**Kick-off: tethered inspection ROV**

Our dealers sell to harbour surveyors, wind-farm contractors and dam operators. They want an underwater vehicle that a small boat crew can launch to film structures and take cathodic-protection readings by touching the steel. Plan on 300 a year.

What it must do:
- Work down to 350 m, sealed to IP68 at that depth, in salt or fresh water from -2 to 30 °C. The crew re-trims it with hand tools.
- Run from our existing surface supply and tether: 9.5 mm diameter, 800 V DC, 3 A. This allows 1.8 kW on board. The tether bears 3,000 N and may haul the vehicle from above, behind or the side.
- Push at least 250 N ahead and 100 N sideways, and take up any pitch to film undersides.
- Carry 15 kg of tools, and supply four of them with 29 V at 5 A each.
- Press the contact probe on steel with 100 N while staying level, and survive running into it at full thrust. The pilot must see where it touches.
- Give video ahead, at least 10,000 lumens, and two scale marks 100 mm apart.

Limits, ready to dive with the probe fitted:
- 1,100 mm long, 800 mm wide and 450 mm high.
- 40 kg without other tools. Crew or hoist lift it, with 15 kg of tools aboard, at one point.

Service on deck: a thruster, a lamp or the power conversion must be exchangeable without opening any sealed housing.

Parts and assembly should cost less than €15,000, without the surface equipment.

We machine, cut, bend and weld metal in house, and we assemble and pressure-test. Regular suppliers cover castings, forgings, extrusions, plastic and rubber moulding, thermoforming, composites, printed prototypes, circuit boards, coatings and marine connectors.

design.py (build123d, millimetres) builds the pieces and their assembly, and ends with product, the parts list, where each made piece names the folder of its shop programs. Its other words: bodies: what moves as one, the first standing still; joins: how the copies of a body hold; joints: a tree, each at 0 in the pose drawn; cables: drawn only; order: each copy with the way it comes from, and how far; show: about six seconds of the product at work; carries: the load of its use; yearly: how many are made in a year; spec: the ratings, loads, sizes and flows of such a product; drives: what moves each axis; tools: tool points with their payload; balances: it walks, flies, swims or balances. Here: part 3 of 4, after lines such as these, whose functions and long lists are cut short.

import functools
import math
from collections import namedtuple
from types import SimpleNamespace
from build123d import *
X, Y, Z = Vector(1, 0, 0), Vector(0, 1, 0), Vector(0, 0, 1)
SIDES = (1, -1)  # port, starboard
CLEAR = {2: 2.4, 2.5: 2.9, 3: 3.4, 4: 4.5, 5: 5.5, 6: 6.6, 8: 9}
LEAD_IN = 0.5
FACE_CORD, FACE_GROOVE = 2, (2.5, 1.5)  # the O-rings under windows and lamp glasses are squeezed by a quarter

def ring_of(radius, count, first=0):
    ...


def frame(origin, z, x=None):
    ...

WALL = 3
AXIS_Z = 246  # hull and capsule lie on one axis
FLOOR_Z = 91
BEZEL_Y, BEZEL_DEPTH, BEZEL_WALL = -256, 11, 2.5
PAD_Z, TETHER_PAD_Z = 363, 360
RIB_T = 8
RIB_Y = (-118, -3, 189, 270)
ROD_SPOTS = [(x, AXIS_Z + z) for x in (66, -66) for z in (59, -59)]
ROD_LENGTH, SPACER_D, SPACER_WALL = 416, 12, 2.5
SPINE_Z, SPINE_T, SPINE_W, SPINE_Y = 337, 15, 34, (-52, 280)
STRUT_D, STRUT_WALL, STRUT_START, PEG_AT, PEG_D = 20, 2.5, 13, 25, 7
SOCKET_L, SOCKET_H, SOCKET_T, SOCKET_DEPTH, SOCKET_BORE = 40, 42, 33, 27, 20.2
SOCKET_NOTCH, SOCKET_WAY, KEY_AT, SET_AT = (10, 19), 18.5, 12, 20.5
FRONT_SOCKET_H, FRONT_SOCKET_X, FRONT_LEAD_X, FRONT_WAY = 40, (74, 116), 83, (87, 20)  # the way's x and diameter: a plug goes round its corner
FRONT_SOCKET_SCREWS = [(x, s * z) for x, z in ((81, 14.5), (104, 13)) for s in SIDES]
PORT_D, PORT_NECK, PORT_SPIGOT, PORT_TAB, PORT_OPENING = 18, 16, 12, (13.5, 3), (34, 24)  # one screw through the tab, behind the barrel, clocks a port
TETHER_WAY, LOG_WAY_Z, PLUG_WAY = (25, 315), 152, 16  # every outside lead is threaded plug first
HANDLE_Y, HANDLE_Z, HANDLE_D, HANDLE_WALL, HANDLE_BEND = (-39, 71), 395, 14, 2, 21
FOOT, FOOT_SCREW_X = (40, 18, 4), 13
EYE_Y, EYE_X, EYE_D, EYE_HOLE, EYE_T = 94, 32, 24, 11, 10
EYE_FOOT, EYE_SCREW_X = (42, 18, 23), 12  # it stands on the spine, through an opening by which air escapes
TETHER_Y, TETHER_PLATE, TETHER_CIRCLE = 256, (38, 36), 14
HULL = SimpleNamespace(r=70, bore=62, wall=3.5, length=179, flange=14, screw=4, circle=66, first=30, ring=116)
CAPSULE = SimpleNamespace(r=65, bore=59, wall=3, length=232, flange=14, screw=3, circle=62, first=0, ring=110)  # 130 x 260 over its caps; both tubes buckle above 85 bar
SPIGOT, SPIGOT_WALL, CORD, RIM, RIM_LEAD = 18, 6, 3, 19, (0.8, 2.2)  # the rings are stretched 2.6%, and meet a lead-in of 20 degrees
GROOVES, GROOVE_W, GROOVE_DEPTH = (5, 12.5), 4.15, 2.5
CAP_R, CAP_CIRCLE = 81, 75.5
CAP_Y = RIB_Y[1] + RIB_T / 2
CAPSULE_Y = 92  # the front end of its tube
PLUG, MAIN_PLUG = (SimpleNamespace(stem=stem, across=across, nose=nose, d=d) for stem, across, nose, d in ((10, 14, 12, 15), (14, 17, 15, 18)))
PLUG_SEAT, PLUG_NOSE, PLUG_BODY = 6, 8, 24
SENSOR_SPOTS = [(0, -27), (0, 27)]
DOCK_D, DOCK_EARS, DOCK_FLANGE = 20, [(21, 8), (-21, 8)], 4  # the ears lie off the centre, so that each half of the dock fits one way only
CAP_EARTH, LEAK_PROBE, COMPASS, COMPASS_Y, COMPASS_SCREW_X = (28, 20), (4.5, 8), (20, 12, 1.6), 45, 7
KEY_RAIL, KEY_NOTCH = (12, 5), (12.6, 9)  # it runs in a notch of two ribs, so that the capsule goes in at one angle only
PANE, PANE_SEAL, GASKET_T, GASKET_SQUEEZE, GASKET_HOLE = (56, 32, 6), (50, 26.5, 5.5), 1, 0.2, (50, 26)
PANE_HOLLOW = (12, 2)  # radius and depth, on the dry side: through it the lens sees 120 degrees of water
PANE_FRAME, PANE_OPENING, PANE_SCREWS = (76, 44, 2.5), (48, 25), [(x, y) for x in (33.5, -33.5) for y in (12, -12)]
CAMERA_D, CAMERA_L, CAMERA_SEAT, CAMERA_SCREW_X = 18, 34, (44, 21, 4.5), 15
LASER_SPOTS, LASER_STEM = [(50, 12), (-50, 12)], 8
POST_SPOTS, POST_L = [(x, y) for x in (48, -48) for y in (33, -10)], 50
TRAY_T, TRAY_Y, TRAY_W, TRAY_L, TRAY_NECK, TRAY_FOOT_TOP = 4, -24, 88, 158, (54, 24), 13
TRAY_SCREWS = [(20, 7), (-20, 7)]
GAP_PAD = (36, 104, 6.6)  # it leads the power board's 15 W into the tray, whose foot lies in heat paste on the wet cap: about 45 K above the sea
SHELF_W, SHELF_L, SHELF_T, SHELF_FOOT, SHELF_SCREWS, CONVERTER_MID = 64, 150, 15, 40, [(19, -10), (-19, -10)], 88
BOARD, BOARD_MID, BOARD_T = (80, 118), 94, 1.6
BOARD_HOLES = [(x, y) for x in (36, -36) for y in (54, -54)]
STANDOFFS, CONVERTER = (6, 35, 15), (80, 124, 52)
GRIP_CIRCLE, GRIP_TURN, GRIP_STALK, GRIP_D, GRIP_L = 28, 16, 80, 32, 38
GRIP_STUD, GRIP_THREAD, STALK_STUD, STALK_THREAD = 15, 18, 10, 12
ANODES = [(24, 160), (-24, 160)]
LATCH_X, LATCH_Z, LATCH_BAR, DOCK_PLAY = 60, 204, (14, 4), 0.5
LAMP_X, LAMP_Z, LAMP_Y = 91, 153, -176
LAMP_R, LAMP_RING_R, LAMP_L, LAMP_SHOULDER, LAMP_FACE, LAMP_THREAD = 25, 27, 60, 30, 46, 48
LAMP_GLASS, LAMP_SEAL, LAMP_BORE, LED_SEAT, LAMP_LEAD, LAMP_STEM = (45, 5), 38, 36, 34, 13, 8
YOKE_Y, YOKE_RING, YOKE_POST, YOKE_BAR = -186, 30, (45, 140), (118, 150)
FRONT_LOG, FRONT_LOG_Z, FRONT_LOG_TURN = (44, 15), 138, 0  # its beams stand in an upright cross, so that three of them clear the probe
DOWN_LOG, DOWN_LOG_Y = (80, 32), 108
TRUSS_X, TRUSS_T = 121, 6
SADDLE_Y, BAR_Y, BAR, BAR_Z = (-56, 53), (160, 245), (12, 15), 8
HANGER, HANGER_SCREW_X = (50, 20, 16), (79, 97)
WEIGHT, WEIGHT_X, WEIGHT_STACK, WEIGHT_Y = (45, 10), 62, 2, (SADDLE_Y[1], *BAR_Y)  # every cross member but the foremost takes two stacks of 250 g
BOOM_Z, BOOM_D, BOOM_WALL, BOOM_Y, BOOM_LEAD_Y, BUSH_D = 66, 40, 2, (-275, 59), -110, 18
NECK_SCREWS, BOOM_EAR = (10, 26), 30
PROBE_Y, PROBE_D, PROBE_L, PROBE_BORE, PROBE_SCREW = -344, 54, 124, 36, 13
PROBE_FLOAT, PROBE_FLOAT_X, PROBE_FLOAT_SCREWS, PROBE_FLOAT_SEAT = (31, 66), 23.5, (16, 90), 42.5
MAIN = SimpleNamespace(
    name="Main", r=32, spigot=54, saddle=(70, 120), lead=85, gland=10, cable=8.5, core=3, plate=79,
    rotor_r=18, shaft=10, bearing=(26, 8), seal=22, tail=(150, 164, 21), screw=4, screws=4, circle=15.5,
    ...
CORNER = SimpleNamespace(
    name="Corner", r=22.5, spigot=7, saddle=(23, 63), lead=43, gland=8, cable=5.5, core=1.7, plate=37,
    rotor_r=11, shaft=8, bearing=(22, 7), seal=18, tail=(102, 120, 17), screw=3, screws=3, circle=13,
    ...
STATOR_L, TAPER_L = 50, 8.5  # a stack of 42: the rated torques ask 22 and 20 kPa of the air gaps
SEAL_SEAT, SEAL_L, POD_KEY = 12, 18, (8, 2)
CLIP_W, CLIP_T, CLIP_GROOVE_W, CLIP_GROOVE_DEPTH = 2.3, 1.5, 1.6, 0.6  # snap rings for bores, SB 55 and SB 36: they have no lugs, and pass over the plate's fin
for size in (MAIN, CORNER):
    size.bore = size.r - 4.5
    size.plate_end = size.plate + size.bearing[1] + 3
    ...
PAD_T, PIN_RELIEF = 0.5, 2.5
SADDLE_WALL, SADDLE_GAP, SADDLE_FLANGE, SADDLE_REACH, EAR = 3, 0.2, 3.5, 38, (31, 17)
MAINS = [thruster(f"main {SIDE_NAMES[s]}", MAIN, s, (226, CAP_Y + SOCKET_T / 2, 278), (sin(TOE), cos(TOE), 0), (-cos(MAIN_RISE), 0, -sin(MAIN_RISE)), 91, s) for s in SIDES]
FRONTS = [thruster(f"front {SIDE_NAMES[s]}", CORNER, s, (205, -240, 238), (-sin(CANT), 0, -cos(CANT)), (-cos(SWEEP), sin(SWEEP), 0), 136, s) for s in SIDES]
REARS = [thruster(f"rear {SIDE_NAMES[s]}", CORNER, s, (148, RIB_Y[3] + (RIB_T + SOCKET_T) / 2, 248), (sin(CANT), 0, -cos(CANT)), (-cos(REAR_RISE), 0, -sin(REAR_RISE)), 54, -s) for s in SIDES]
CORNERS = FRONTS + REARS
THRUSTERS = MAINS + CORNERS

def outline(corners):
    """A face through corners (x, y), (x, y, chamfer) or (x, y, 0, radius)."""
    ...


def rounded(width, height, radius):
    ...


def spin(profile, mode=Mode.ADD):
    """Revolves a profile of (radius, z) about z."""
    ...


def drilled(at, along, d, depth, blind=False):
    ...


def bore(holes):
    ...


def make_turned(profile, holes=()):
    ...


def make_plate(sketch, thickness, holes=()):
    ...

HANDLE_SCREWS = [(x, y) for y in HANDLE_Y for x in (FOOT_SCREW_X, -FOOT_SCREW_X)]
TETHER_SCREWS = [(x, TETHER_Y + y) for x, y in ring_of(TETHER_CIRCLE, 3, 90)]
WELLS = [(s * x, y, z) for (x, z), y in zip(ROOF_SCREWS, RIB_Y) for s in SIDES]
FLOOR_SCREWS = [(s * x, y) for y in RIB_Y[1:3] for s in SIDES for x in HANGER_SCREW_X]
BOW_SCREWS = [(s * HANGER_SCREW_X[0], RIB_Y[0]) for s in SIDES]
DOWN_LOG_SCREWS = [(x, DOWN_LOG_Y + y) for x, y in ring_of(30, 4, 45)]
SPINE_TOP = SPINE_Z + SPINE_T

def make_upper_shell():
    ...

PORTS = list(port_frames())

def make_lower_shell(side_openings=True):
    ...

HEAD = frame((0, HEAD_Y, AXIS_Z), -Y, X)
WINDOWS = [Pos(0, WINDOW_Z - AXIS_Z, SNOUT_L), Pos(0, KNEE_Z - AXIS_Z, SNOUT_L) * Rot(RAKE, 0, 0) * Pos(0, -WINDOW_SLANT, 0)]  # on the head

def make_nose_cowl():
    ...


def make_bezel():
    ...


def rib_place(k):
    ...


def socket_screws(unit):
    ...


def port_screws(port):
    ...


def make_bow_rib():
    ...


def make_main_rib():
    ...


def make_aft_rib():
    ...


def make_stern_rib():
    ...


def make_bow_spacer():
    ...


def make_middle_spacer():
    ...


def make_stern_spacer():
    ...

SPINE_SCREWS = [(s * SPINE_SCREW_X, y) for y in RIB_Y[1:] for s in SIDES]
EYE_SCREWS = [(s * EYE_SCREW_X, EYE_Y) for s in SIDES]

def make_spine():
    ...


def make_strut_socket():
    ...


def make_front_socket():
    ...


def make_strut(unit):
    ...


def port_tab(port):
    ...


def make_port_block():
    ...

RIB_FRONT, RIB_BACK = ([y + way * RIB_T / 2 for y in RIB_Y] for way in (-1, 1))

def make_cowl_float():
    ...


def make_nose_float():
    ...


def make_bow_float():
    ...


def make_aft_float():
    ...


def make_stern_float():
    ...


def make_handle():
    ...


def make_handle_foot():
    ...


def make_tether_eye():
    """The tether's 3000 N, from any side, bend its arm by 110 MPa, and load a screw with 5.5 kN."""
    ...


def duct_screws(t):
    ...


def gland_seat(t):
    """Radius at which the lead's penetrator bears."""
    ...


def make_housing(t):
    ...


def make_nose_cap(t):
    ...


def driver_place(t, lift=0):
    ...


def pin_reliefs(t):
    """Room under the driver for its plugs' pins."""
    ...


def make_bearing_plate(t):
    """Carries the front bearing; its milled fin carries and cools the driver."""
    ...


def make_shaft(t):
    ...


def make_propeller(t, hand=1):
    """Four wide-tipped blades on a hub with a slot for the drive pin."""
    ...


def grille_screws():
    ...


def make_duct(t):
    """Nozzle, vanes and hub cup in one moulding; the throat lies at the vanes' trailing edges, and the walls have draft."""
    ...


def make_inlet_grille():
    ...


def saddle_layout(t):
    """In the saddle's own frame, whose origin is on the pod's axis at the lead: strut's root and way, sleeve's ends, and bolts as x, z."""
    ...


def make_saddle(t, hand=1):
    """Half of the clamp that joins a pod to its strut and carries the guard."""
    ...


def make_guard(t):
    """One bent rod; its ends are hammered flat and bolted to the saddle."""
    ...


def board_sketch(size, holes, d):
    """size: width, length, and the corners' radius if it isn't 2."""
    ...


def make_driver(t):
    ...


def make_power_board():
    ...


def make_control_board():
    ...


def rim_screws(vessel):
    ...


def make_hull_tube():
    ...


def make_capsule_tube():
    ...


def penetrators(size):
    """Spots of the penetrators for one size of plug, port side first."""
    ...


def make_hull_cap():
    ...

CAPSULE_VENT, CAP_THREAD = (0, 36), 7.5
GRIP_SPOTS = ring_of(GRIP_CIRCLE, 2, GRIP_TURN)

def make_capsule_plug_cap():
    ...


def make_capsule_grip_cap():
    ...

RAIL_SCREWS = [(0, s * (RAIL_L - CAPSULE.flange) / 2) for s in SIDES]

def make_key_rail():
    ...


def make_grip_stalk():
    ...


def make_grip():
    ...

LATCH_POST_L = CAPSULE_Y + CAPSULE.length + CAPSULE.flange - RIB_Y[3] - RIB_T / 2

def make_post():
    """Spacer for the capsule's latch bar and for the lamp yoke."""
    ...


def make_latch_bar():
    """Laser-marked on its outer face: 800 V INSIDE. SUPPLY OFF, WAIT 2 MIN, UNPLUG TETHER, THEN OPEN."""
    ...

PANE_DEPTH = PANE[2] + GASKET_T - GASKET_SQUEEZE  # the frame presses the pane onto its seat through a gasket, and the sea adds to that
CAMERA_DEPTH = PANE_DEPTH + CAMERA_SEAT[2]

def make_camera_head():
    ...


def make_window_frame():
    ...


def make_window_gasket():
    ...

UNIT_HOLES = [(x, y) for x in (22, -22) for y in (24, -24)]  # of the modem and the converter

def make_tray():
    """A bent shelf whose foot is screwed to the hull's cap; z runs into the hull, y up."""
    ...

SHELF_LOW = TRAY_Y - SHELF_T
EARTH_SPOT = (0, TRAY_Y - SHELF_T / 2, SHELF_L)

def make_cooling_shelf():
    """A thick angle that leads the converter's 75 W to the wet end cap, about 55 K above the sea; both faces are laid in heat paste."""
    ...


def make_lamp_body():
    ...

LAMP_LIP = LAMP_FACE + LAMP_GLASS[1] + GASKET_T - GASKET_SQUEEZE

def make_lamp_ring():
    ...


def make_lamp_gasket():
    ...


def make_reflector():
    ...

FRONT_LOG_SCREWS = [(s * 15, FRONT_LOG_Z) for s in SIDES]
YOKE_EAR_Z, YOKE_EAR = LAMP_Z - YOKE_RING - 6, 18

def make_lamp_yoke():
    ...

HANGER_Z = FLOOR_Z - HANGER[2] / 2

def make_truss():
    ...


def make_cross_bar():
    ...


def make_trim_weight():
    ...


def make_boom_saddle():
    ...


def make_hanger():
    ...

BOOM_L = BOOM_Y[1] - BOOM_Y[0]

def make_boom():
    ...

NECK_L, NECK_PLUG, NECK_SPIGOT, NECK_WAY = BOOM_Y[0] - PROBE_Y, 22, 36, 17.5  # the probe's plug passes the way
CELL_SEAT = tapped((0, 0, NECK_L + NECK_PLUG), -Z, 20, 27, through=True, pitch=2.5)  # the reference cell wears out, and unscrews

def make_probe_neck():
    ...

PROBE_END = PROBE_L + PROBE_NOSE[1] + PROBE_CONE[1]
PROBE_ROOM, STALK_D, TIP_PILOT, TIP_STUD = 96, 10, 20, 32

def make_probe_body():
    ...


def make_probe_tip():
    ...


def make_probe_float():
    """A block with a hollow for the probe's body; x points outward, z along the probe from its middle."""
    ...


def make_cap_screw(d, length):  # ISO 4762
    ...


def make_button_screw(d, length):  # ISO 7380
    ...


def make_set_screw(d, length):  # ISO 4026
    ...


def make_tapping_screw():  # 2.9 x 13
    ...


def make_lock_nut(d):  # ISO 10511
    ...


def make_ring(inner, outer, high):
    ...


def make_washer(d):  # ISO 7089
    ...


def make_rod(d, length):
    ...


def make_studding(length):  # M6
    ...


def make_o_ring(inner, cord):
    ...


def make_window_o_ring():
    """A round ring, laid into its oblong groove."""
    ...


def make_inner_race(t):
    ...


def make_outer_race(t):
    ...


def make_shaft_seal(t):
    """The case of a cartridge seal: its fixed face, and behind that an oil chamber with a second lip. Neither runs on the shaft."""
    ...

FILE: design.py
def make_seal_sleeve(t):
    """The cartridge's hard sleeve, with the sprung face that turns. It slides on over its O-ring, and its collar clamps the shaft."""
    r, sleeve = t.seal / 2 - 1.5, t.shaft / 2 + 1.5
    return make_turned([(t.shaft / 2, 1), (sleeve, 1), (sleeve, SEAL_SEAT), (r, SEAL_SEAT), (r, SEAL_L, 0.5), (t.shaft / 2, SEAL_L)])


def make_shaft_anode(t):
    across, high = t.anode
    with BuildPart() as anode:
        with BuildSketch():
            RegularPolygon(across / 2, 6, major_radius=False)
        extrude(amount=high)
        spin([(0, 0), (across, 0), (across, 0.1 * high), (across / 4, high), (0, high)], Mode.INTERSECT)
        bore([drilled((0, 0, 0), Z, t.nut, high - 2.5)])
    return anode.part


def make_circlip(t):  # its gap lies over the gland's cores
    outside = 2 * (t.bore + CLIP_GROOVE_DEPTH)
    with BuildPart() as clip:
        add(make_ring(outside - 2 * CLIP_W, outside, CLIP_T))
        with Locations((t.bore, 0, 0)):
            Box(20, t.gland + 1, 10, mode=Mode.SUBTRACT)
    return clip.part


def make_stator(t):
    """A twelve-slot stack with its end turns."""
    gap, back, high = t.rotor_r + 0.5, t.bore - 0.52, STATOR_L
    with BuildPart() as stator:
        spin([(gap, 4), (back, 4), (back, high - 4), (gap, high - 4)])
        with BuildSketch(Plane.XY.offset(0.5)):
            with PolarLocations((gap + back - 0.6) / 2, 12):
                RectangleRounded(back - gap - 2.6, 0.45 * gap, 1.2)
        extrude(amount=high - 1)
    return stator.part


def make_rotor(t):
    return make_ring(t.shaft + 2, 2 * t.rotor_r, STATOR_L - 4)


def make_gland(thread, length, across, high):
    """A potted penetrator or a plug, with its own face seal; its thread points to -z."""
    with BuildPart() as gland:
        with BuildSketch():
            RegularPolygon(across / 2, 6, major_radius=False)
        extrude(amount=0.55 * high)
        spin([(0, -length), (thread / 2, -length), (thread / 2, 0), (across / 2 - 0.5, 0), (across / 2 - 0.5, high, 0.4), (0, high)])
    return gland.part


GLAND_L, GLAND_HIGH, SENSOR_HIGH = 4.6, 6, 12  # a pod's gland is bonded in, and the sea presses it home; it passes the strut's bore


def make_pod_gland(t):
    return make_gland(t.gland, GLAND_L, t.gland + 2, GLAND_HIGH)


def make_lamp_gland():
    return make_gland(8, LAMP_STEM, 10, GLAND_HIGH)


def make_sensor_plug():
    return make_gland(10, HULL.flange, 14, SENSOR_HIGH)


def make_penetrator(size):
    """A bulkhead socket with its own face seal."""
    with BuildPart() as socket:
        with BuildSketch():
            RegularPolygon(size.across / 2, 6, major_radius=False)
        extrude(amount=PLUG_SEAT)
        spin([(0, -HULL.flange), (size.stem / 2, -HULL.flange), (size.stem / 2, 0), (size.nose / 2, 0), (size.nose / 2, PLUG_SEAT + PLUG_NOSE, 0.4), (0, PLUG_SEAT + PLUG_NOSE)])
    return socket.part


def make_lead_plug(size):
    """Keyed, moulded onto its lead, and drawn home by its locking sleeve."""
    r = size.d / 2
    return make_turned([(size.nose / 2, 0), (r, 0, 0.3), (r, PLUG_BODY - 9), (r - 3, PLUG_BODY), (0, PLUG_BODY), (0, PLUG_NOSE + 1), (size.nose / 2, PLUG_NOSE + 1)])


def make_leak_probe():
    return make_rod(*LEAK_PROBE)


def make_compass():
    with BuildPart() as compass:
        extrude(board_sketch(COMPASS[:2], [(s * COMPASS_SCREW_X, 0) for s in SIDES], CLEAR[2]), COMPASS[2])
        with Locations((0, 0, COMPASS[2])):
            Box(8, 8, 2, align=(Align.CENTER, Align.CENTER, Align.MIN))
    return compass.part


def make_cable_bush():
    """Slit, so that it goes over the lead from the side; the slit is left out."""
    fit, long = BUSH_D / 2 + 0.25, BOOM_WALL + 3
    return make_turned([(2.2, -long), (fit, -long, 0.6), (fit, 0), (fit + 1.5, 0), (fit + 1.5, 1.5), (2.2, 1.5, 0.8)])


def make_boom_plug():
    """A ribbed tube insert with a hole that lets the boom flood and drain."""
    fit = BOOM_D / 2 - BOOM_WALL
    ribs = [p for z in (-12, -8, -4) for p in ((fit - 0.6, z), (fit + 0.3, z + 2), (fit + 0.3, z + 3), (fit - 0.6, z + 3))]
    return make_turned([(3, 0), (fit - 3, 0), (fit - 3, -12), *ribs, (fit - 0.6, 0), (BOOM_D / 2, 0), (BOOM_D / 2, 3, 1), (3, 3)])


def make_thermal_pad(t):
    """It covers the fin's flat, but for the reliefs."""
    size = (2 * int(math.sqrt(t.fin_r ** 2 - t.fin_flat ** 2)), t.driver[1] - 1)
    return make_plate(board_sketch(size, t.driver_holes, 2.7) - pin_reliefs(t), PAD_T)


def make_gap_pad():
    return make_plate(rounded(*GAP_PAD[:2], 2), GAP_PAD[2])


def make_standoff(m, length, across):
    with BuildPart() as post:
        with BuildSketch():
            RegularPolygon(across / 2, 6, major_radius=False)
        extrude(amount=length)
        spin([(0, -6), (m / 2, -6, 0.3), (m / 2, 0), (0, 0)])
        bore([drilled((0, 0, length), -Z, m, standoff_thread(m, length))])
    return post.part


def standoff_thread(m, length):
    return min(3 * m - 1, length - 0.8)


def make_computer():
    with BuildPart() as computer:
        extrude(board_sketch(BOARD, BOARD_HOLES, 3.2), BOARD_T)
        with Locations((0, 0, BOARD_T)):
            Box(46, 70, 8, align=(Align.CENTER, Align.CENTER, Align.MIN))
            with GridLocations(6, 1, 8, 1):
                Box(2, 70, 18, align=(Align.CENTER, Align.CENTER, Align.MIN))
            with Locations((18, 50), (-18, 50), (18, -50), (-18, -50)):
                Box(16, 12, 6, align=(Align.CENTER, Align.CENTER, Align.MIN))
        spin([(0, BOARD_T), (18, BOARD_T), (18, BOARD_T + 18), (13, BOARD_T + 18), (13, BOARD_T + 10), (6, BOARD_T + 10), (6, BOARD_T + 17), (0, BOARD_T + 17)])  # blower
    return computer.part


def make_unit(width, length, high):
    """A potted module with four M3 holes in its base."""
    return make_plate(rounded(width, length, 3), high, [drilled((*at, 0), Z, 3, 8) for at in UNIT_HOLES])


DOCK_L, DOCK_INLET = 35, (24, 20)
PLUG_L = CAPSULE_Y - CAPSULE.flange - CAP_Y - HULL.flange - DOCK_L - DOCK_PLAY


def dock_flange(vessel):
    """The spigot and the two ears of either half, with a face seal under them."""
    ears = outline([(-26.5, 2.5, 0, 5), (-8, -12), (8, -12), (26.5, 2.5, 0, 5), (26.5, 13.5, 0, 5), (-26.5, 13.5, 0, 5)])
    with BuildPart() as flange:
        extrude(ears, DOCK_FLANGE, dir=Z)
        spin([(0, -vessel.flange), (DOCK_D / 2 - 0.05, -vessel.flange, LEAD_IN), (DOCK_D / 2 - 0.05, 0), (0, 0)])
        bore([drilled((*at, 0), Z, CLEAR[4], DOCK_FLANGE) for at in DOCK_EARS])
    return flange.part


def make_dock_socket():
    """Its funnel and its floating insert take up the capsule's play."""
    with BuildPart() as socket:
        add(dock_flange(HULL))
        spin([(0, 0), (16, 0), (16, DOCK_L, 1), (11, DOCK_L, 3), (11, DOCK_L - 16), (0, DOCK_L - 16)])
        add([Solid.make_cylinder(d / 2, length, Plane((0, -13, DOCK_INLET[0]), z_dir=-Y)) for d, length in ((PLUG.d, DOCK_INLET[1] - 13), (PLUG.nose, DOCK_INLET[1] - 13 + PLUG_NOSE))])
    return socket.part


def make_dock_plug():
    with BuildPart() as plug:
        add(dock_flange(CAPSULE))
        spin([(0, 0), (16, 0), (16, PLUG_L), (10.3, PLUG_L), (10.3, PLUG_L + 15, 2), (0, PLUG_L + 15)])
    return plug.part


def make_camera():
    with BuildPart() as camera:
        extrude(board_sketch((40, 19), [(s * CAMERA_SCREW_X, 0) for s in SIDES], CLEAR[2]), 1.5)
        spin([(0, -CAMERA_L), (CAMERA_D / 2, -CAMERA_L), (CAMERA_D / 2, 4, 0.8), (6, 4), (5, 3), (0, 4)])
    return camera.part


def make_laser():
    return make_turned([(0, -LASER_STEM), (4, -LASER_STEM), (4, 0), (6.5, 0), (6.5, POST_L - 2, 1), (2, POST_L - 2), (2, POST_L - 3), (0, POST_L - 3)])


def make_pane():
    radius, depth = PANE_HOLLOW
    with BuildPart() as pane:
        extrude(rounded(*PANE[:2], 6), PANE[2])
        with Locations((0, 0, depth - radius)):
            Sphere(radius, mode=Mode.SUBTRACT)
    return pane.part


def make_lamp_glass():
    return make_turned([(0, 0), (LAMP_GLASS[0] / 2, 0), (LAMP_GLASS[0] / 2, LAMP_GLASS[1], 0.3), (0, LAMP_GLASS[1])])


def make_led():
    with BuildPart() as led:
        extrude(rounded(19, 19, 1), 1.5)
        spin([(0, 1.5), (7.5, 1.5), (7.5, 2.2), (0, 2.2)])
    return led.part


def make_log(size, screws, m, gland, first):
    """A Doppler velocity log: four transducers in front, tapped holes and its lead's gland behind."""
    d, high = size
    with BuildPart() as log:
        spin([(0, -gland), (5.5, -gland), (5.5, 0), (d / 2, 0), (d / 2, high - 1, 3), (0, high - 1)])
        with BuildSketch(Plane.XY.offset(high - 1)):
            with PolarLocations(0.24 * d, 4, first):
                Circle(0.15 * d)
        extrude(amount=1)
        bore([drilled((*at, 0), Z, m, 11) for at in screws])
    return log.part


PORT_ELBOW, PORT_BARREL, PORT_CAP = PORT_NECK + PORT_D / 2, 17, 19


def make_tool_port():
    with BuildPart() as port:
        with BuildSketch():
            Circle(PORT_D / 2 + 1)
            with Locations((-PORT_TAB[0] / 2, 0)):
                SlotCenterToCenter(PORT_TAB[0], 9)
            with Locations((-PORT_TAB[0], 0)):
                Circle(CLEAR[4] / 2, mode=Mode.SUBTRACT)
        extrude(amount=PORT_TAB[1])
        spin([(0, -PORT_SPIGOT), (PLUG_WAY / 2 - 0.05, -PORT_SPIGOT, LEAD_IN), (PLUG_WAY / 2 - 0.05, 0), (PORT_NECK / 2, 0), (PORT_NECK / 2, PORT_NECK), (PORT_D / 2 + 0.5, PORT_NECK),
              (PORT_D / 2 + 0.5, PORT_NECK + PORT_D + 0.5, 0, 4), (0, PORT_NECK + PORT_D + 0.5)])
        add([Solid.make_cylinder(d / 2, length, Plane((0, 0, PORT_ELBOW), z_dir=X)) for d, length in ((PORT_D - 1, PORT_BARREL), (14, PORT_BARREL + 9))])
    return port.part


def make_port_cap(d):
    return make_turned([(7, 0), (d / 2, 0, 0.5), (d / 2, PORT_CAP, 1.5), (0, PORT_CAP), (0, 10), (7, 10)])


TEE_L, TEE_ARM, TEE_THREAD = 32, (21, 12), 9  # the arm's place along the body, and its reach


def make_port_tee():
    """It feeds the probe's plug at its end, and a tool on its arm."""
    r, end = PORT_D / 2 + 0.5, TEE_L + TEE_THREAD
    with BuildPart() as tee:
        spin([(7, 0), (r, 0, 0.5), (r, TEE_L, 1), (7, TEE_L), (7, end), (0, end), (0, 10), (7, 10)])
        add([Solid.make_cylinder(d / 2, length, Plane((0, 0, TEE_ARM[0]), z_dir=-X)) for d, length in ((16, TEE_ARM[1]), (14, TEE_ARM[1] + TEE_THREAD))])
    return tee.part


TETHER_BODY, TETHER_TAIL = 14, 20


def make_tether_socket():
    with BuildPart() as socket:
        extrude(rounded(*TETHER_PLATE, 7), 3)
        spin([(0, -TETHER_TAIL), (7, -TETHER_TAIL), (7, 0), (10, 0), (10, TETHER_BODY - 6), (11, TETHER_BODY - 6), (11, TETHER_BODY + 6), (0, TETHER_BODY + 6)])
        bore([drilled((x, y - TETHER_Y, 3), -Z, CLEAR[3], 3) for x, y in TETHER_SCREWS])
    return socket.part


def make_tether_cap():
    return make_turned([(11, 0), (14, 0, 0.5), (14, 22, 1.5), (5, 24), (5, 27, 1), (0, 27), (0, 13), (11, 13)])


CELL_L, CELL_STEM, CELL_END, CELL_THREAD = 50, 24, PROBE_END - NECK_PLUG - TIP_PILOT - 1, 13


def make_reference_cell():
    """Cell and electronics in one potted body; an insulated stalk ends in the tip's contact."""
    return make_turned([(0, -CELL_STEM), (CELL_SEAT.tap / 2, -CELL_STEM), (CELL_SEAT.tap / 2, 0), (12, 0), (12, CELL_L, 2), (STALK_D / 2, CELL_L), (STALK_D / 2, CELL_END), (3, CELL_END),
                        (3, CELL_END - CELL_THREAD), (0, CELL_END - CELL_THREAD)])


# ---------------------------------------------------------------- places
def on_pods(units, *places):
    return [unit.pod * place for unit in units for place in places]


def up(z):
    return Pos(0, 0, z)


def upright(point):
    return Pos(*point)


def overhead(point):
    return frame(point, -Z, X)


def driver_screws(t):
    return [driver_place(t, BOARD_T) * Pos(*at) for at in t.driver_holes]


def bearing_places(t):
    return [up(t.plate + 3), up(t.rear_bearing)]


def saddle_bolts(units, which, way):
    """Seats of the heads (way 1) or the nuts (-1)."""
    t = units[0].size
    if which == "guard":
        return on_pods(units, *[frame((x, way * (SADDLE_FLANGE + 0.4 * t.rod), z), Y * way, X) for x, z in t.guard_bolts])
    return [unit.saddle * frame((x, way * SADDLE_FLANGE, z), Y * way, X) for unit in units for x, z in saddle_layout(t).ears]


def strut_lock(unit, at, height):
    return frame(unit.socket.position + unit.inward * at + unit.up * height, unit.up)


def socket_height(unit):
    return (FRONT_SOCKET_H if unit in FRONTS else SOCKET_H) / 2


CAP = frame((0, CAP_Y, AXIS_Z), Y, X)
PLUG_CAP = frame((0, CAPSULE_Y, AXIS_Z), -Y, X)
GRIP_CAP = frame((0, CAPSULE_Y + CAPSULE.length, AXIS_Z), Y, X)
TRAY, SHELF = (frame(cap.position, -Y, X) for cap in (CAP, GRIP_CAP))
LEVELS = [TRAY_Y + sum(STANDOFFS[:k]) + k * BOARD_T for k in range(4)]  # where each tier of stand-offs begins


def shelf(level):
    return TRAY * frame((0, level, BOARD_MID), Y, X)

LEAK_SEATS = {name: end * overhead((0, down * (vessel.bore - SPIGOT_WALL / 2 - 0.3), -SPIGOT))  # in the bilge, on the spigots' ends
              for name, end, vessel, down in (("head", HEAD, HULL, -1), ("cap", CAP, HULL, 1), ("capsule", PLUG_CAP, CAPSULE, -1))}
EARTH_SEATS = [SHELF * Pos(*EARTH_SPOT), *[end * overhead((CAP_EARTH[0], -CAP_EARTH[1], 0)) for end in (CAP, PLUG_CAP)]]
COMPASS_SEAT = HEAD * overhead((0, COMPASS_Y, 0))
DOCK_SEAT = CAP * frame((0, -DOCK_INLET[1], HULL.flange + DOCK_INLET[0]), -Y)
RAIL = overhead((0, CAPSULE_Y + CAPSULE.length / 2, AXIS_Z - CAPSULE.r))
WEIGHT_SEATS = [Pos(s * WEIGHT_X, y, BAR_Z + BAR[1] / 2) for y in WEIGHT_Y for s in SIDES]
LAMPS = [frame((s * LAMP_X, LAMP_Y, LAMP_Z), -Y, X) for s in SIDES]
BOOM = frame((0, BOOM_Y[0], BOOM_Z), Y, X)
NECK = frame((0, BOOM_Y[0], BOOM_Z), -Y, X)
PROBE = frame((0, PROBE_Y, BOOM_Z), -Y, X)
PROBE_FLOATS = [PROBE * up(PROBE_L / 2) * Rot(0, 0, turn) for turn in (0, 180)]
PROBE_FLOAT_SEATS = [at * frame((PROBE_FLOAT_SEAT, 0, PROBE_L / 2 - z), X) for at in PROBE_FLOATS for z in PROBE_FLOAT_SCREWS]
TEE = PORTS[3].port * frame((PORT_BARREL, 0, PORT_ELBOW), X, Y)  # its arm points down and aft
PROBE_PLUG = TEE * up(TEE_L)
PORT_CAPS = [*[port.port * frame((PORT_BARREL, 0, PORT_ELBOW), X) for port in PORTS[:3]], TEE * frame((-TEE_ARM[1], 0, TEE_ARM[0]), -X)]
ROD_Y = (RIB_Y[0] + RIB_Y[3] - ROD_LENGTH) / 2
ROD_ENDS = [frame((x, y, z), way) for y, way in ((RIB_Y[0] - RIB_T / 2, -Y), (RIB_Y[3] + RIB_T / 2, Y)) for x, z in ROD_SPOTS]
LATCH_Y = RIB_Y[3] + RIB_T / 2 + LATCH_POST_L
POST_SEATS = [*[frame((s * YOKE_POST[0], YOKE_Y - RIB_T, YOKE_POST[1]), -Y) for s in SIDES], *[frame((s * LATCH_X, LATCH_Y + LATCH_BAR[1], LATCH_Z), Y) for s in SIDES]]
FRONT_LOG_HOLES = [(x, z - FRONT_LOG_Z) for x, z in FRONT_LOG_SCREWS]
DOWN_LOG_HOLES = [(x, y - DOWN_LOG_Y) for x, y in DOWN_LOG_SCREWS]


def hands(units, hand):
    return [unit for unit in units if unit.hand == hand]


if __name__ == "__main__":
    def copies(shape, places):
        return [place * shape for place in places]

    assembly = Compound(children=[
        Location() * make_upper_shell(),  # Upper shell-1
        Location() * make_lower_shell(),  # Lower shell-1
        Location() * make_nose_cowl(),  # Nose cowl-1
        Location() * make_bezel(),  # Bezel-1
        *copies(make_cap_screw(4, 10), [upright((x, y, z + WALL)) for x, y, z in WELLS]),  # Shell screw
        *copies(make_button_screw(5, 10), [overhead((*at, FLOOR_Z)) for at in BOW_SCREWS]),  # Belly screw
        *copies(make_cap_screw(4, 14), [frame((x, BEZEL_Y + BEZEL_DEPTH - WALL, AXIS_Z + z), -Y) for x, z in POST_SPOTS]),  # Bezel screw
        Location() * make_handle(),  # Handle-1
        *copies(make_handle_foot(), [upright((0, y, PAD_Z)) for y in HANDLE_Y]),  # Handle foot
        *copies(make_button_screw(4, 25), [upright((*at, PAD_Z + FOOT[2])) for at in HANDLE_SCREWS]),  # Handle screw
        upright((0, EYE_Y, SPINE_TOP)) * make_tether_eye(),  # Tether eye-1
        *copies(make_button_screw(8, 35), [upright((*at, SPINE_TOP + EYE_FOOT[2])) for at in EYE_SCREWS]),  # Eye screw
        upright((0, TETHER_Y, TETHER_PAD_Z)) * make_tether_socket(),  # Tether socket-1
        upright((0, TETHER_Y, TETHER_PAD_Z + TETHER_BODY - 6)) * make_tether_cap(),  # Tether cap-1
        *copies(make_button_screw(3, 20), [upright((*at, TETHER_PAD_Z + 3)) for at in TETHER_SCREWS]),  # Tether socket screw

        rib_place(0) * make_bow_rib(),  # Bow rib-1
        rib_place(1) * make_main_rib(),  # Main rib-1
        rib_place(2) * make_aft_rib(),  # Aft rib-1
        rib_place(3) * make_stern_rib(),  # Stern rib-1
        *copies(make_bow_spacer(), [frame((x, RIB_Y[0] + RIB_T / 2, z), Y) for x, z in ROD_SPOTS]),  # Bow spacer
        *copies(make_middle_spacer(), [frame((x, RIB_Y[1] + RIB_T / 2, z), Y) for x, z in ROD_SPOTS]),  # Middle spacer
        *copies(make_stern_spacer(), [frame((x, RIB_Y[2] + RIB_T / 2, z), Y) for x, z in ROD_SPOTS]),  # Stern spacer
        *copies(make_studding(ROD_LENGTH), [frame((x, ROD_Y, z), -Y) for x, z in ROD_SPOTS]),  # Tie rod
        *copies(make_lock_nut(6), ROD_ENDS),  # Tie nut
        up(SPINE_Z) * make_spine(),  # Spine-1
        *copies(make_button_screw(5, 25), [upright((*at, SPINE_TOP)) for at in SPINE_SCREWS]),  # Spine screw
        Location() * make_cowl_float(),  # Cowl float-1
        Location() * make_nose_float(),  # Nose float-1
        Location() * make_bow_float(),  # Bow float-1
        Location() * make_aft_float(),  # Aft float-1
        Location() * make_stern_float(),  # Stern float-1
        *copies(make_ring(5.5, 26, 8), [frame((x, RIB_BACK[3], z), Y) for x, z in ANODES]),  # Anode
        *copies(make_cap_screw(5, 16), [frame((x, RIB_BACK[3] + 8, z), Y) for x, z in ANODES]),  # Anode screw
        *copies(make_strut_socket(), [unit.socket for unit in MAINS + REARS]),  # Strut socket
        *copies(make_cap_screw(4, 40), [frame(at.position + Y * SOCKET_T / 2, Y) for unit in MAINS + REARS for at in socket_screws(unit)]),  # Socket screw
        *copies(make_front_socket(), [up(FRONTS[0].root.Z) * Rot(0, turn, 0) for turn in (0, 180)]),  # Front socket
        *copies(make_cap_screw(5, 16), [frame((s * x, RIB_Y[0] + RIB_T / 2, FRONTS[0].root.Z + z), Y) for s in SIDES for x, z in FRONT_SOCKET_SCREWS]),  # Front socket screw
        *copies(make_cap_screw(5, 14), [strut_lock(unit, KEY_AT, socket_height(unit)) for unit in THRUSTERS]),  # Key screw
        *copies(make_set_screw(5, 10), [strut_lock(unit, SET_AT, STRUT_D / 2 + 10) for unit in THRUSTERS]),  # Strut set screw
        *copies(make_port_block(), [port.block for port in PORTS]),  # Port block
        *copies(make_cap_screw(4, 45), [at for port in PORTS for at in port_screws(port)]),  # Port block screw
        *copies(make_tool_port(), [port.port for port in PORTS]),  # Tool port
        *copies(make_cap_screw(4, 10), [port_tab(port) for port in PORTS]),  # Port screw
        *copies(make_port_cap(PORT_D + 1), PORT_CAPS),  # Port cap
        TEE * make_port_tee(),  # Port tee-1
        PROBE_PLUG * make_port_cap(BUSH_D - 1.5),  # Probe plug-1

        MAINS[0].strut * make_strut(MAINS[0]),  # Main port strut-1
        MAINS[1].strut * make_strut(MAINS[1]),  # Main starboard strut-1
        FRONTS[0].strut * make_strut(FRONTS[0]),  # Front port strut-1
        FRONTS[1].strut * make_strut(FRONTS[1]),  # Front starboard strut-1
        *copies(make_strut(REARS[0]), [unit.strut for unit in REARS]),  # Rear strut
        *copies(make_housing(MAIN), on_pods(MAINS, up(0))),  # Main housing
        *copies(make_nose_cap(MAIN), on_pods(MAINS, up(0))),  # Main nose cap
        *copies(make_o_ring(2 * MAIN.r - 6, 1.5), on_pods(MAINS, up(MAIN.saddle[0] - 3.5))),  # Main O-ring
        *copies(make_bearing_plate(MAIN), on_pods(MAINS, up(0))),  # Main bearing plate
        *copies(make_circlip(MAIN), on_pods(MAINS, up(MAIN.plate - CLIP_T))),  # Main circlip
        *copies(make_stator(MAIN), on_pods(MAINS, up(MAIN.stator_at))),  # Main stator
        *copies(make_rotor(MAIN), on_pods(MAINS, up(MAIN.stator_at + 2))),  # Main rotor
        *copies(make_shaft(MAIN), on_pods(MAINS, up(0))),  # Main shaft
        *copies(make_outer_race(MAIN), on_pods(MAINS, *bearing_places(MAIN))),  # Main bearing outer
        *copies(make_inner_race(MAIN), on_pods(MAINS, *bearing_places(MAIN))),  # Main bearing inner
        *copies(make_shaft_seal(MAIN), on_pods(MAINS, up(MAIN.tail[1] - SEAL_SEAT))),  # Main shaft seal
        *copies(make_seal_sleeve(MAIN), on_pods(MAINS, up(MAIN.tail[1] - SEAL_SEAT))),  # Main seal sleeve
        *copies(make_pod_gland(MAIN), on_pods(MAINS, frame((gland_seat(MAIN), 0, MAIN.lead), X))),  # Main gland
        *copies(make_duct(MAIN), on_pods(MAINS, up(0))),  # Main duct
        *copies(make_cap_screw(MAIN.screw, 2 * MAIN.screw + 2), on_pods(MAINS, *[Pos(*at, MAIN.throat) for at in duct_screws(MAIN)])),  # Main duct screw
        *copies(make_rod(3, 2 * MAIN.hub_r - 6), on_pods(MAINS, frame((3 - MAIN.hub_r, 0, MAIN.pin_at), X))),  # Main drive pin
        *copies(make_propeller(MAIN, 1), on_pods(hands(MAINS, 1), up(0))),  # Main right propeller
        *copies(make_propeller(MAIN, -1), on_pods(hands(MAINS, -1), up(0))),  # Main left propeller
        *copies(make_washer(MAIN.nut), on_pods(MAINS, up(MAIN.hub[1]))),  # Main washer
        *copies(make_lock_nut(MAIN.nut), on_pods(MAINS, up(MAIN.hub[1] + 1.6))),  # Main nut
        *copies(make_shaft_anode(MAIN), on_pods(MAINS, up(MAIN.anode_at))),  # Main anode
        *copies(make_saddle(MAIN, 1), [unit.saddle for unit in MAINS]),  # Main saddle A
        *copies(make_saddle(MAIN, -1), [unit.saddle for unit in MAINS]),  # Main saddle B
        *copies(make_guard(MAIN), on_pods(MAINS, up(0))),  # Main guard
        *copies(make_housing(CORNER), on_pods(CORNERS, up(0))),  # Corner housing
        *copies(make_nose_cap(CORNER), on_pods(CORNERS, up(0))),  # Corner nose cap
        *copies(make_o_ring(2 * CORNER.r - 6, 1.5), on_pods(CORNERS, up(CORNER.saddle[0] - 3.5))),  # Corner O-ring
        *copies(make_bearing_plate(CORNER), on_pods(CORNERS, up(0))),  # Corner bearing plate
        *copies(make_circlip(CORNER), on_pods(CORNERS, up(CORNER.plate - CLIP_T))),  # Corner circlip
        *copies(make_stator(CORNER), on_pods(CORNERS, up(CORNER.stator_at))),  # Corner stator
        *copies(make_rotor(CORNER), on_pods(CORNERS, up(CORNER.stator_at + 2))),  # Corner rotor
        *copies(make_shaft(CORNER), on_pods(CORNERS, up(0))),  # Corner shaft
        *copies(make_outer_race(CORNER), on_pods(CORNERS, *bearing_places(CORNER))),  # Corner bearing outer
        *copies(make_inner_race(CORNER), on_pods(CORNERS, *bearing_places(CORNER))),  # Corner bearing inner
        *copies(make_shaft_seal(CORNER), on_pods(CORNERS, up(CORNER.tail[1] - SEAL_SEAT))),  # Corner shaft seal
        *copies(make_seal_sleeve(CORNER), on_pods(CORNERS, up(CORNER.tail[1] - SEAL_SEAT))),  # Corner seal sleeve
        *copies(make_pod_gland(CORNER), on_pods(CORNERS, frame((gland_seat(CORNER), 0, CORNER.lead), X))),  # Corner gland
        *copies(make_duct(CORNER), on_pods(CORNERS, up(0))),  # Corner duct
        *copies(make_cap_screw(CORNER.screw, 2 * CORNER.screw + 2), on_pods(CORNERS, *[Pos(*at, CORNER.throat) for at in duct_screws(CORNER)])),  # Corner duct screw
        *copies(make_rod(3, 2 * CORNER.hub_r - 6), on_pods(CORNERS, frame((3 - CORNER.hub_r, 0, CORNER.pin_at), X))),  # Corner drive pin
        *copies(make_propeller(CORNER, 1), on_pods(hands(CORNERS, 1), up(0))),  # Corner right propeller
        *copies(make_propeller(CORNER, -1), on_pods(hands(CORNERS, -1), up(0))),  # Corner left propeller
        *copies(make_washer(CORNER.nut), on_pods(CORNERS, up(CORNER.hub[1]))),  # Corner washer
        *copies(make_lock_nut(CORNER.nut), on_pods(CORNERS, up(CORNER.hub[1] + 1.6))),  # Corner nut
        *copies(make_shaft_anode(CORNER), on_pods(CORNERS, up(CORNER.anode_at))),  # Corner anode
        *copies(make_saddle(CORNER, 1), [unit.saddle for unit in CORNERS]),  # Corner saddle A
        *copies(make_saddle(CORNER, -1), [unit.saddle for unit in CORNERS]),  # Corner saddle B
        *copies(make_guard(CORNER), on_pods(CORNERS, up(0))),  # Corner guard
        *copies(make_inlet_grille(), on_pods(MAINS, up(0))),  # Inlet grille
        *copies(make_tapping_screw(), on_pods(MAINS, *[overhead((*at, MAIN.duct[0] - 4.4)) for at in grille_screws()])),  # Grille screw
        *copies(make_driver(MAIN), on_pods(MAINS, driver_place(MAIN))),  # Main driver
        *copies(make_driver(CORNER), on_pods(CORNERS, driver_place(CORNER))),  # Motor driver
        *copies(make_thermal_pad(MAIN), on_pods(MAINS, driver_place(MAIN, -PAD_T))),  # Main thermal pad
        *copies(make_thermal_pad(CORNER), on_pods(CORNERS, driver_place(CORNER, -PAD_T))),  # Thermal pad
        *copies(make_cap_screw(2.5, 6), on_pods(MAINS, *driver_screws(MAIN))),  # Main driver screw
        *copies(make_cap_screw(2.5, 6), on_pods(CORNERS, *driver_screws(CORNER))),  # Driver screw
        *copies(make_cap_screw(3, 12), saddle_bolts(MAINS, "ears", 1) + saddle_bolts(CORNERS, "ears", 1)),  # Saddle bolt
        *copies(make_lock_nut(3), saddle_bolts(MAINS, "ears", -1) + saddle_bolts(CORNERS, "ears", -1)),  # Saddle nut
        *copies(make_cap_screw(3, 16), saddle_bolts(MAINS, "guard", 1) + saddle_bolts(CORNERS, "guard", 1)),  # Guard bolt
        *copies(make_lock_nut(3), saddle_bolts(MAINS, "guard", -1) + saddle_bolts(CORNERS, "guard", -1)),  # Guard nut

        HEAD * up(-HULL.length) * make_hull_tube(),  # Hull tube-1
        HEAD * make_camera_head(),  # Camera head-1
        CAP * make_hull_cap(),  # Hull cap-1
        *copies(make_o_ring(2 * (HULL.bore - GROOVE_DEPTH), CORD), [end * up(-z) for end in (HEAD, CAP) for z in GROOVES]),  # Hull O-ring
        *copies(make_cap_screw(4, 22), [end * Pos(*at, HULL.flange) for end in (HEAD, CAP) for at in rim_screws(HULL)]),  # Hull screw
        *copies(make_cap_screw(4, 22), [CAP * Pos(*at, HULL.flange) for at in ring_of(CAP_CIRCLE, 4)]),  # Hull mount screw
        *copies(make_camera(), [HEAD * window * up(-CAMERA_DEPTH) for window in WINDOWS]),  # Camera
        *copies(make_cap_screw(2, 5), [HEAD * window * Pos(s * CAMERA_SCREW_X, 0, 1.5 - CAMERA_DEPTH) for window in WINDOWS for s in SIDES]),  # Camera screw
        *copies(make_window_o_ring(), [HEAD * window * up(-PANE_DEPTH - FACE_GROOVE[1] / 2) for window in WINDOWS]),  # Window O-ring
        *copies(make_pane(), [HEAD * window * up(-PANE_DEPTH) for window in WINDOWS]),  # Window
        *copies(make_window_gasket(), [HEAD * window * up(-GASKET_T) for window in WINDOWS]),  # Window gasket
        *copies(make_window_frame(), [HEAD * window for window in WINDOWS]),  # Window frame
        *copies(make_button_screw(3, 8), [HEAD * window * Pos(*at, PANE_FRAME[2]) for window in WINDOWS for at in PANE_SCREWS]),  # Window screw
        *copies(make_laser(), [HEAD * Pos(*at, HULL.flange) for at in LASER_SPOTS]),  # Laser
        *copies(make_standoff(4, POST_L, 7), [HEAD * Pos(*at, HULL.flange) for at in POST_SPOTS]),  # Nose post
        *copies(make_penetrator(PLUG), [CAP * Pos(*at, HULL.flange) for at in penetrators(PLUG)]),  # Penetrator
        *copies(make_penetrator(MAIN_PLUG), [CAP * Pos(*at, HULL.flange) for at in penetrators(MAIN_PLUG)]),  # Main penetrator
        *copies(make_lead_plug(PLUG), [CAP * Pos(*at, HULL.flange + PLUG_SEAT) for at in penetrators(PLUG)]),  # Lead plug
        *copies(make_lead_plug(MAIN_PLUG), [CAP * Pos(*at, HULL.flange + PLUG_SEAT) for at in penetrators(MAIN_PLUG)]),  # Main plug
        DOCK_SEAT * make_lead_plug(PLUG),  # Inlet plug-1
        CAP * Pos(*SENSOR_SPOTS[0], HULL.flange) * make_sensor_plug(),  # Depth sensor-1
        *copies(make_sensor_plug(), [CAP * Pos(*SENSOR_SPOTS[1], HULL.flange), GRIP_CAP * Pos(CAPSULE_VENT[0], -CAPSULE_VENT[1], CAPSULE.flange)]),  # Vent plug
        CAP * up(HULL.flange) * make_dock_socket(),  # Dock socket-1
        *copies(make_cap_screw(4, 10), [end * Pos(*at, HULL.flange + DOCK_FLANGE) for end in (CAP, PLUG_CAP) for at in DOCK_EARS]),  # Dock screw
        *copies(make_leak_probe(), LEAK_SEATS.values()),  # Leak probe
        COMPASS_SEAT * make_compass(),  # Compass-1
        *copies(make_cap_screw(2, 5), [COMPASS_SEAT * Pos(s * COMPASS_SCREW_X, 0, COMPASS[2]) for s in SIDES]),  # Compass screw
        TRAY * make_tray(),  # Tray-1
        *copies(make_cap_screw(4, 10), [TRAY * Pos(*at, TRAY_T) for at in TRAY_SCREWS]),  # Tray screw
        TRAY * frame((0, TRAY_Y - TRAY_T, BOARD_MID), -Y, X) * make_unit(56, 80, 18),  # Modem-1
        *copies(make_button_screw(3, 10), [shelf(TRAY_Y) * Pos(*at) for at in UNIT_HOLES]),  # Modem screw
        *copies(make_standoff(3, STANDOFFS[0], 5.5), [shelf(LEVELS[0]) * Pos(*at) for at in BOARD_HOLES]),  # Low stand-off
        shelf(TRAY_Y) * make_gap_pad(),  # Gap pad-1
        shelf(LEVELS[1] - BOARD_T) * make_power_board(),  # Power board-1
        *copies(make_standoff(3, STANDOFFS[1], 5.5), [shelf(LEVELS[1]) * Pos(*at) for at in BOARD_HOLES]),  # Tall stand-off
        shelf(LEVELS[2] - BOARD_T) * make_control_board(),  # Control board-1
        *copies(make_standoff(3, STANDOFFS[2], 5.5), [shelf(LEVELS[2]) * Pos(*at) for at in BOARD_HOLES]),  # Top stand-off
        shelf(LEVELS[3] - BOARD_T) * make_computer(),  # Computer-1
        *copies(make_cap_screw(3, 6), [shelf(LEVELS[3]) * Pos(*at) for at in BOARD_HOLES]),  # Computer screw

        PLUG_CAP * up(-CAPSULE.length) * make_capsule_tube(),  # Capsule tube-1
        PLUG_CAP * make_capsule_plug_cap(),  # Capsule plug cap-1
        GRIP_CAP * make_capsule_grip_cap(),  # Capsule grip cap-1
        *copies(make_o_ring(2 * (CAPSULE.bore - GROOVE_DEPTH), CORD), [end * up(-z) for end in (PLUG_CAP, GRIP_CAP) for z in GROOVES]),  # Capsule O-ring
        *copies(make_cap_screw(3, 20), [end * Pos(*at, CAPSULE.flange) for end in (PLUG_CAP, GRIP_CAP) for at in rim_screws(CAPSULE)]),  # Capsule screw
        PLUG_CAP * up(CAPSULE.flange) * make_dock_plug(),  # Dock plug-1
        SHELF * make_cooling_shelf(),  # Cooling shelf-1
        *copies(make_cap_screw(4, 20), [SHELF * Pos(*at, SHELF_T) for at in SHELF_SCREWS]),  # Shelf screw
        *copies(make_cap_screw(4, 6), EARTH_SEATS),  # Earth screw
        SHELF * frame((0, TRAY_Y, CONVERTER_MID), Y, X) * make_unit(*CONVERTER),  # Converter-1
        *copies(make_cap_screw(3, 20), [SHELF * frame((x, SHELF_LOW, CONVERTER_MID + z), -Y) for x, z in UNIT_HOLES]),  # Converter screw
        *copies(make_studding(16), [GRIP_CAP * Pos(*at, CAPSULE.flange + STALK_STUD) for at in GRIP_SPOTS]),  # Stalk stud
        *copies(make_grip_stalk(), [GRIP_CAP * Pos(*at, CAPSULE.flange) for at in GRIP_SPOTS]),  # Grip stalk
        *copies(make_grip(), [GRIP_CAP * Pos(*at, CAPSULE.flange + GRIP_STALK) for at in GRIP_SPOTS]),  # Grip
        RAIL * make_key_rail(),  # Key rail-1
        *copies(make_button_screw(4, 12), [RAIL * Pos(*at, KEY_RAIL[1]) for at in RAIL_SCREWS]),  # Rail screw
        frame((0, LATCH_Y, LATCH_Z), Y, X) * make_latch_bar(),  # Latch bar-1
        *copies(make_post(), [*[frame((s * YOKE_POST[0], YOKE_Y, YOKE_POST[1]), Y) for s in SIDES], *[frame((s * LATCH_X, LATCH_Y, LATCH_Z), -Y) for s in SIDES]]),  # Post
        *copies(make_washer(5), POST_SEATS),  # Post washer
        *copies(make_cap_screw(5, 80), [at * up(1) for at in POST_SEATS[:2]]),  # Yoke screw
        *copies(make_cap_screw(5, 75), [at * up(1) for at in POST_SEATS[2:]]),  # Latch screw

        frame((0, YOKE_Y, 0), -Y, X) * make_lamp_yoke(),  # Lamp yoke-1
        *copies(make_cap_screw(4, 18), [frame((s * (LAMP_X + YOKE_EAR / 2), YOKE_Y - RIB_T / 2, YOKE_EAR_Z), X * s) for s in SIDES]),  # Lamp pinch screw
        *copies(make_lamp_body(), LAMPS),  # Lamp body
        *copies(make_led(), [lamp * up(LED_SEAT) for lamp in LAMPS]),  # LED
        *copies(make_reflector(), LAMPS),  # Reflector
        *copies(make_o_ring(LAMP_SEAL, FACE_CORD), [lamp * up(LAMP_FACE - FACE_GROOVE[1] / 2) for lamp in LAMPS]),  # Lamp O-ring
        *copies(make_lamp_glass(), [lamp * up(LAMP_FACE) for lamp in LAMPS]),  # Lamp glass
        *copies(make_lamp_gasket(), [lamp * up(LAMP_LIP - GASKET_T) for lamp in LAMPS]),  # Lamp gasket
        *copies(make_lamp_ring(), LAMPS),  # Lamp ring
        *copies(make_lamp_gland(), [lamp * overhead((0, LAMP_LEAD, 0)) for lamp in LAMPS]),  # Lamp gland
        frame((0, YOKE_Y - RIB_T, FRONT_LOG_Z), -Y, X) * make_log(FRONT_LOG, FRONT_LOG_HOLES, 5, 12, FRONT_LOG_TURN),  # Forward log-1
        *copies(make_cap_screw(5, 16), [frame((x, YOKE_Y, z), Y) for x, z in FRONT_LOG_SCREWS]),  # Forward log screw
        overhead((0, DOWN_LOG_Y, FLOOR_Z)) * make_log(DOWN_LOG, DOWN_LOG_HOLES, 4, 10, 45),  # Downward log-1
        *copies(make_button_screw(4, 12), [upright((*at, FLOOR_Z + WALL)) for at in DOWN_LOG_SCREWS]),  # Downward log screw

        *copies(make_hanger(), [Pos(0, y, HANGER_Z) * Rot(0, 0, turn) for y in RIB_Y[1:3] for turn in (0, 180)]),  # Hanger
        *copies(make_cap_screw(5, 30), [overhead((*at, FLOOR_Z - HANGER[2])) for at in FLOOR_SCREWS]),  # Hanger screw
        *copies(make_truss(), [frame((x, 0, 0), X, Y) for x in (TRUSS_X, -TRUSS_X - TRUSS_T)]),  # Truss
        *copies(make_boom_saddle(), [frame((0, y + BAR[0] / 2, 0), -Y, X) for y in SADDLE_Y]),  # Boom saddle
        *copies(make_cross_bar(), [Pos(0, y, BAR_Z) for y in BAR_Y]),  # Cross bar
        *copies(make_trim_weight(), [at * up(k * WEIGHT[1]) for k in range(WEIGHT_STACK) for at in WEIGHT_SEATS]),  # Trim weight
        *copies(make_cap_screw(5, 30), [at * up(WEIGHT_STACK * WEIGHT[1]) for at in WEIGHT_SEATS]),  # Weight screw
        *copies(make_button_screw(5, 16), [frame((s * (TRUSS_X + TRUSS_T), y, BAR_Z), X * s) for s in SIDES for y in SADDLE_Y + BAR_Y]),  # Truss screw
        *copies(make_button_screw(6, 16), [frame((s * (TRUSS_X + TRUSS_T), y, HANGER_Z), X * s) for s in SIDES for y in RIB_Y[1:3]]),  # Skid screw
        BOOM * make_boom(),  # Boom-1
        BOOM * up(BOOM_L) * make_boom_plug(),  # Boom plug-1
        frame((-BOOM_D / 2, BOOM_LEAD_Y, BOOM_Z), -X) * make_cable_bush(),  # Cable bush-1
        *copies(make_cap_screw(5, 22), [upright((BOOM_EAR, y, BOOM_Z + 11)) for y in SADDLE_Y]),  # Boom pinch screw
        NECK * make_probe_neck(),  # Probe neck-1
        *copies(make_button_screw(4, 10), [BOOM * frame((0, BOOM_D / 2, z), Y) for z in NECK_SCREWS]),  # Neck screw
        NECK * up(NECK_L + NECK_PLUG) * make_reference_cell(),  # Reference cell-1
        PROBE * make_probe_body(),  # Probe body-1
        *copies(make_button_screw(4, 16), [PROBE * frame((0, s * PROBE_D / 2, PROBE_SCREW), Y * s) for s in SIDES]),  # Probe screw
        PROBE * up(PROBE_END) * make_probe_tip(),  # Probe tip-1
        *copies(make_probe_float(), PROBE_FLOATS),  # Probe float
        *copies(make_washer(4), PROBE_FLOAT_SEATS),  # Probe float washer
        *copies(make_button_screw(4, 25), [at * up(0.8) for at in PROBE_FLOAT_SEATS]),  # Probe float screw
    ])


# ---------------------------------------------------------------- the product
def numbers(name, *ks):
    return [f"{name}-{k}" for k in ks]


def first(name, count, after=0):
    return numbers(name, *range(after + 1, after + count + 1))


CORNER_NAMES = {"driver": "Motor driver", "thermal pad": "Thermal pad", "driver screw": "Driver screw"}


def part_names(unit):
    """Names the copies that belong to one thruster: own(kind, how many it has)."""
    def own(kind, count=1, shared=False):
        if kind == "propeller":
            like = hands(MAINS if unit.size is MAIN else CORNERS, unit.hand)
            return [f"{unit.size.name} {'right' if unit.hand > 0 else 'left'} propeller-{like.index(unit) + 1}"]
        if kind == "strut":
            return [f"Rear strut-{REARS.index(unit) + 1}" if unit in REARS else f"{unit.name.capitalize()} strut-1"]
        if shared:
            return first(kind, count, count * THRUSTERS.index(unit))
        name = CORNER_NAMES[kind] if unit.size is CORNER and kind in CORNER_NAMES else f"{unit.size.name} {kind}"
        return first(name, count, count * (MAINS if unit.size is MAIN else CORNERS).index(unit))
    return own


def xyz(vector):
    return [round(v, 4) for v in Vector(vector)]


def put(names, way=None, travel=0):
    names = [names] if isinstance(names, str) else names
    return {"put": names, "from": xyz(way), "travel": travel} if way is not None else {"put": names}


def group(name, *steps):
    return {"group": name, "steps": list(steps)}


def thruster_steps(unit):
    own, t, n = part_names(unit), unit.size, unit.name
    aft, side = unit.axis, unit.normal
    top = -side if unit.flip else side
    outer, inner = own("bearing outer", 2), own("bearing inner", 2)
    grille = [group(f"{n} duct", put(own("duct")), put(own("Inlet grille", 1, True), -aft, 20), put(own("Grille screw", 4, True), -aft, 25))] if t is MAIN else []
    return [
        group(f"{n} rotor", put(own("shaft")), put(own("rotor"), -aft, 50)),
        group(f"{n} plate", put(own("bearing plate")), put([outer[0], inner[0]], aft, 15), put(own("thermal pad"), side, 50)),
        *grille,
        # The cores of stator and gland reach out of the housing's mouth, where they get their plugs; the plate's notches take them from the side.
        group(f"{n} pod", put(own("housing")), put([outer[1], inner[1]], -aft, 110), put(own("stator"), -aft, 100), put(own("gland"), unit.across, 15), put(f"@{n} rotor", -aft, 180),
              put(f"@{n} plate", -aft, 70), put(own("circlip"), -aft, 100), {"put": own("driver"), "path": [xyz(side * 1.5), xyz(aft * -100)]},
              put(own("driver screw", len(t.driver_holes)), side, 50), put(own("O-ring"), -aft, 90), put(own("nose cap"), -aft, 90),
              put([*own("shaft seal"), *own("seal sleeve")], aft, 75), put(f"@{n} duct" if grille else own("duct"), aft, 85), put(own("duct screw", t.screws), aft, 85),
              {"put": own("drive pin"), "path": [xyz(unit.across * (t.hub_r + 6)), xyz(aft * 70)]}, put(own("propeller"), aft, 70), put(own("washer"), aft, 40), put(own("nut"), aft, 40),
              put(own("anode"), aft, 30)),
        group(n, put(own("saddle B")), put(f"@{n} pod", top, 110), put(own("strut"), top, 90), put(own("saddle A"), top, 90),
              {"put": own("guard"), "path": [xyz(aft * 8), xyz(unit.across * -170)]}, put(own("Saddle bolt", 2, True), top, 85), put(own("Saddle nut", 2, True), -top, 85),
              put(own("Guard bolt", 2, True), side, 85), put(own("Guard nut", 2, True), -side, 85)),
    ]

def window_steps(k):
    out = (HEAD * WINDOWS[k] * up(1)).position - (HEAD * WINDOWS[k]).position
    return [put(f"Camera-{k + 1}", out, 65), put(first("Camera screw", 2, 2 * k), out, 35), put(f"Window O-ring-{k + 1}", out, 30), put(f"Window-{k + 1}", out, 30),
            put(f"Window gasket-{k + 1}", out, 30), put(f"Window frame-{k + 1}", out, 30), put(first("Window screw", 4, 4 * k), out, 30)]


ORDER = [
    *[step for unit in THRUSTERS for step in thruster_steps(unit)],
    group("head", put("Camera head-1"), *window_steps(0), *window_steps(1), put(first("Laser", 2), -Y, 70), put(first("Nose post", 4), -Y, 70),
          put("Compass-1", Y, 25), put(first("Compass screw", 2), Y, 30), put("Leak probe-1", Y, 10), put("Hull O-ring-1", Y, 35), put("Hull O-ring-2", Y, 35)),
    group("hull cap", put("Hull cap-1"), put([*first("Penetrator", 12), *first("Main penetrator", 2), "Depth sensor-1", "Vent plug-1"], Y, 35), put("Dock socket-1", Y, 35),
          put(first("Dock screw", 2), Y, 45), put("Earth screw-2", -Y, 30), put("Hull O-ring-3", -Y, 25), put("Hull O-ring-4", -Y, 25), put("Leak probe-2", -Y, 10),
          put("Tray-1", -Y, 30), put(first("Tray screw", 2), -Y, 175), put("Modem-1", -Z, 70), put(first("Modem screw", 4), Z, 120),
          put(first("Low stand-off", 4), Z, 120), put("Gap pad-1", Z, 120), put("Power board-1", Z, 110), put(first("Tall stand-off", 4), Z, 110), put("Control board-1", Z, 90),
          put(first("Top stand-off", 4), Z, 90), put("Computer-1", Z, 70), put(first("Computer screw", 4), Z, 70)),
    # The tube goes over the wired boards; the head's coiled leads are plugged in at its open end. The capsule's tube and plug cap go on likewise.
    group("hull", put("@hull cap"), put("Hull tube-1", -Y, 170), put(first("Hull screw", 6, 6), Y, 70), put("@head", -Y, 35), put(first("Hull screw", 6), -Y, 90)),
    group("plug cap", put("Capsule plug cap-1"), put("Dock plug-1", -Y, 25), put(first("Dock screw", 2, 2), -Y, 55), put("Earth screw-3", Y, 30),
          put("Capsule O-ring-1", Y, 25), put("Capsule O-ring-2", Y, 25), put("Leak probe-3", Y, 10)),
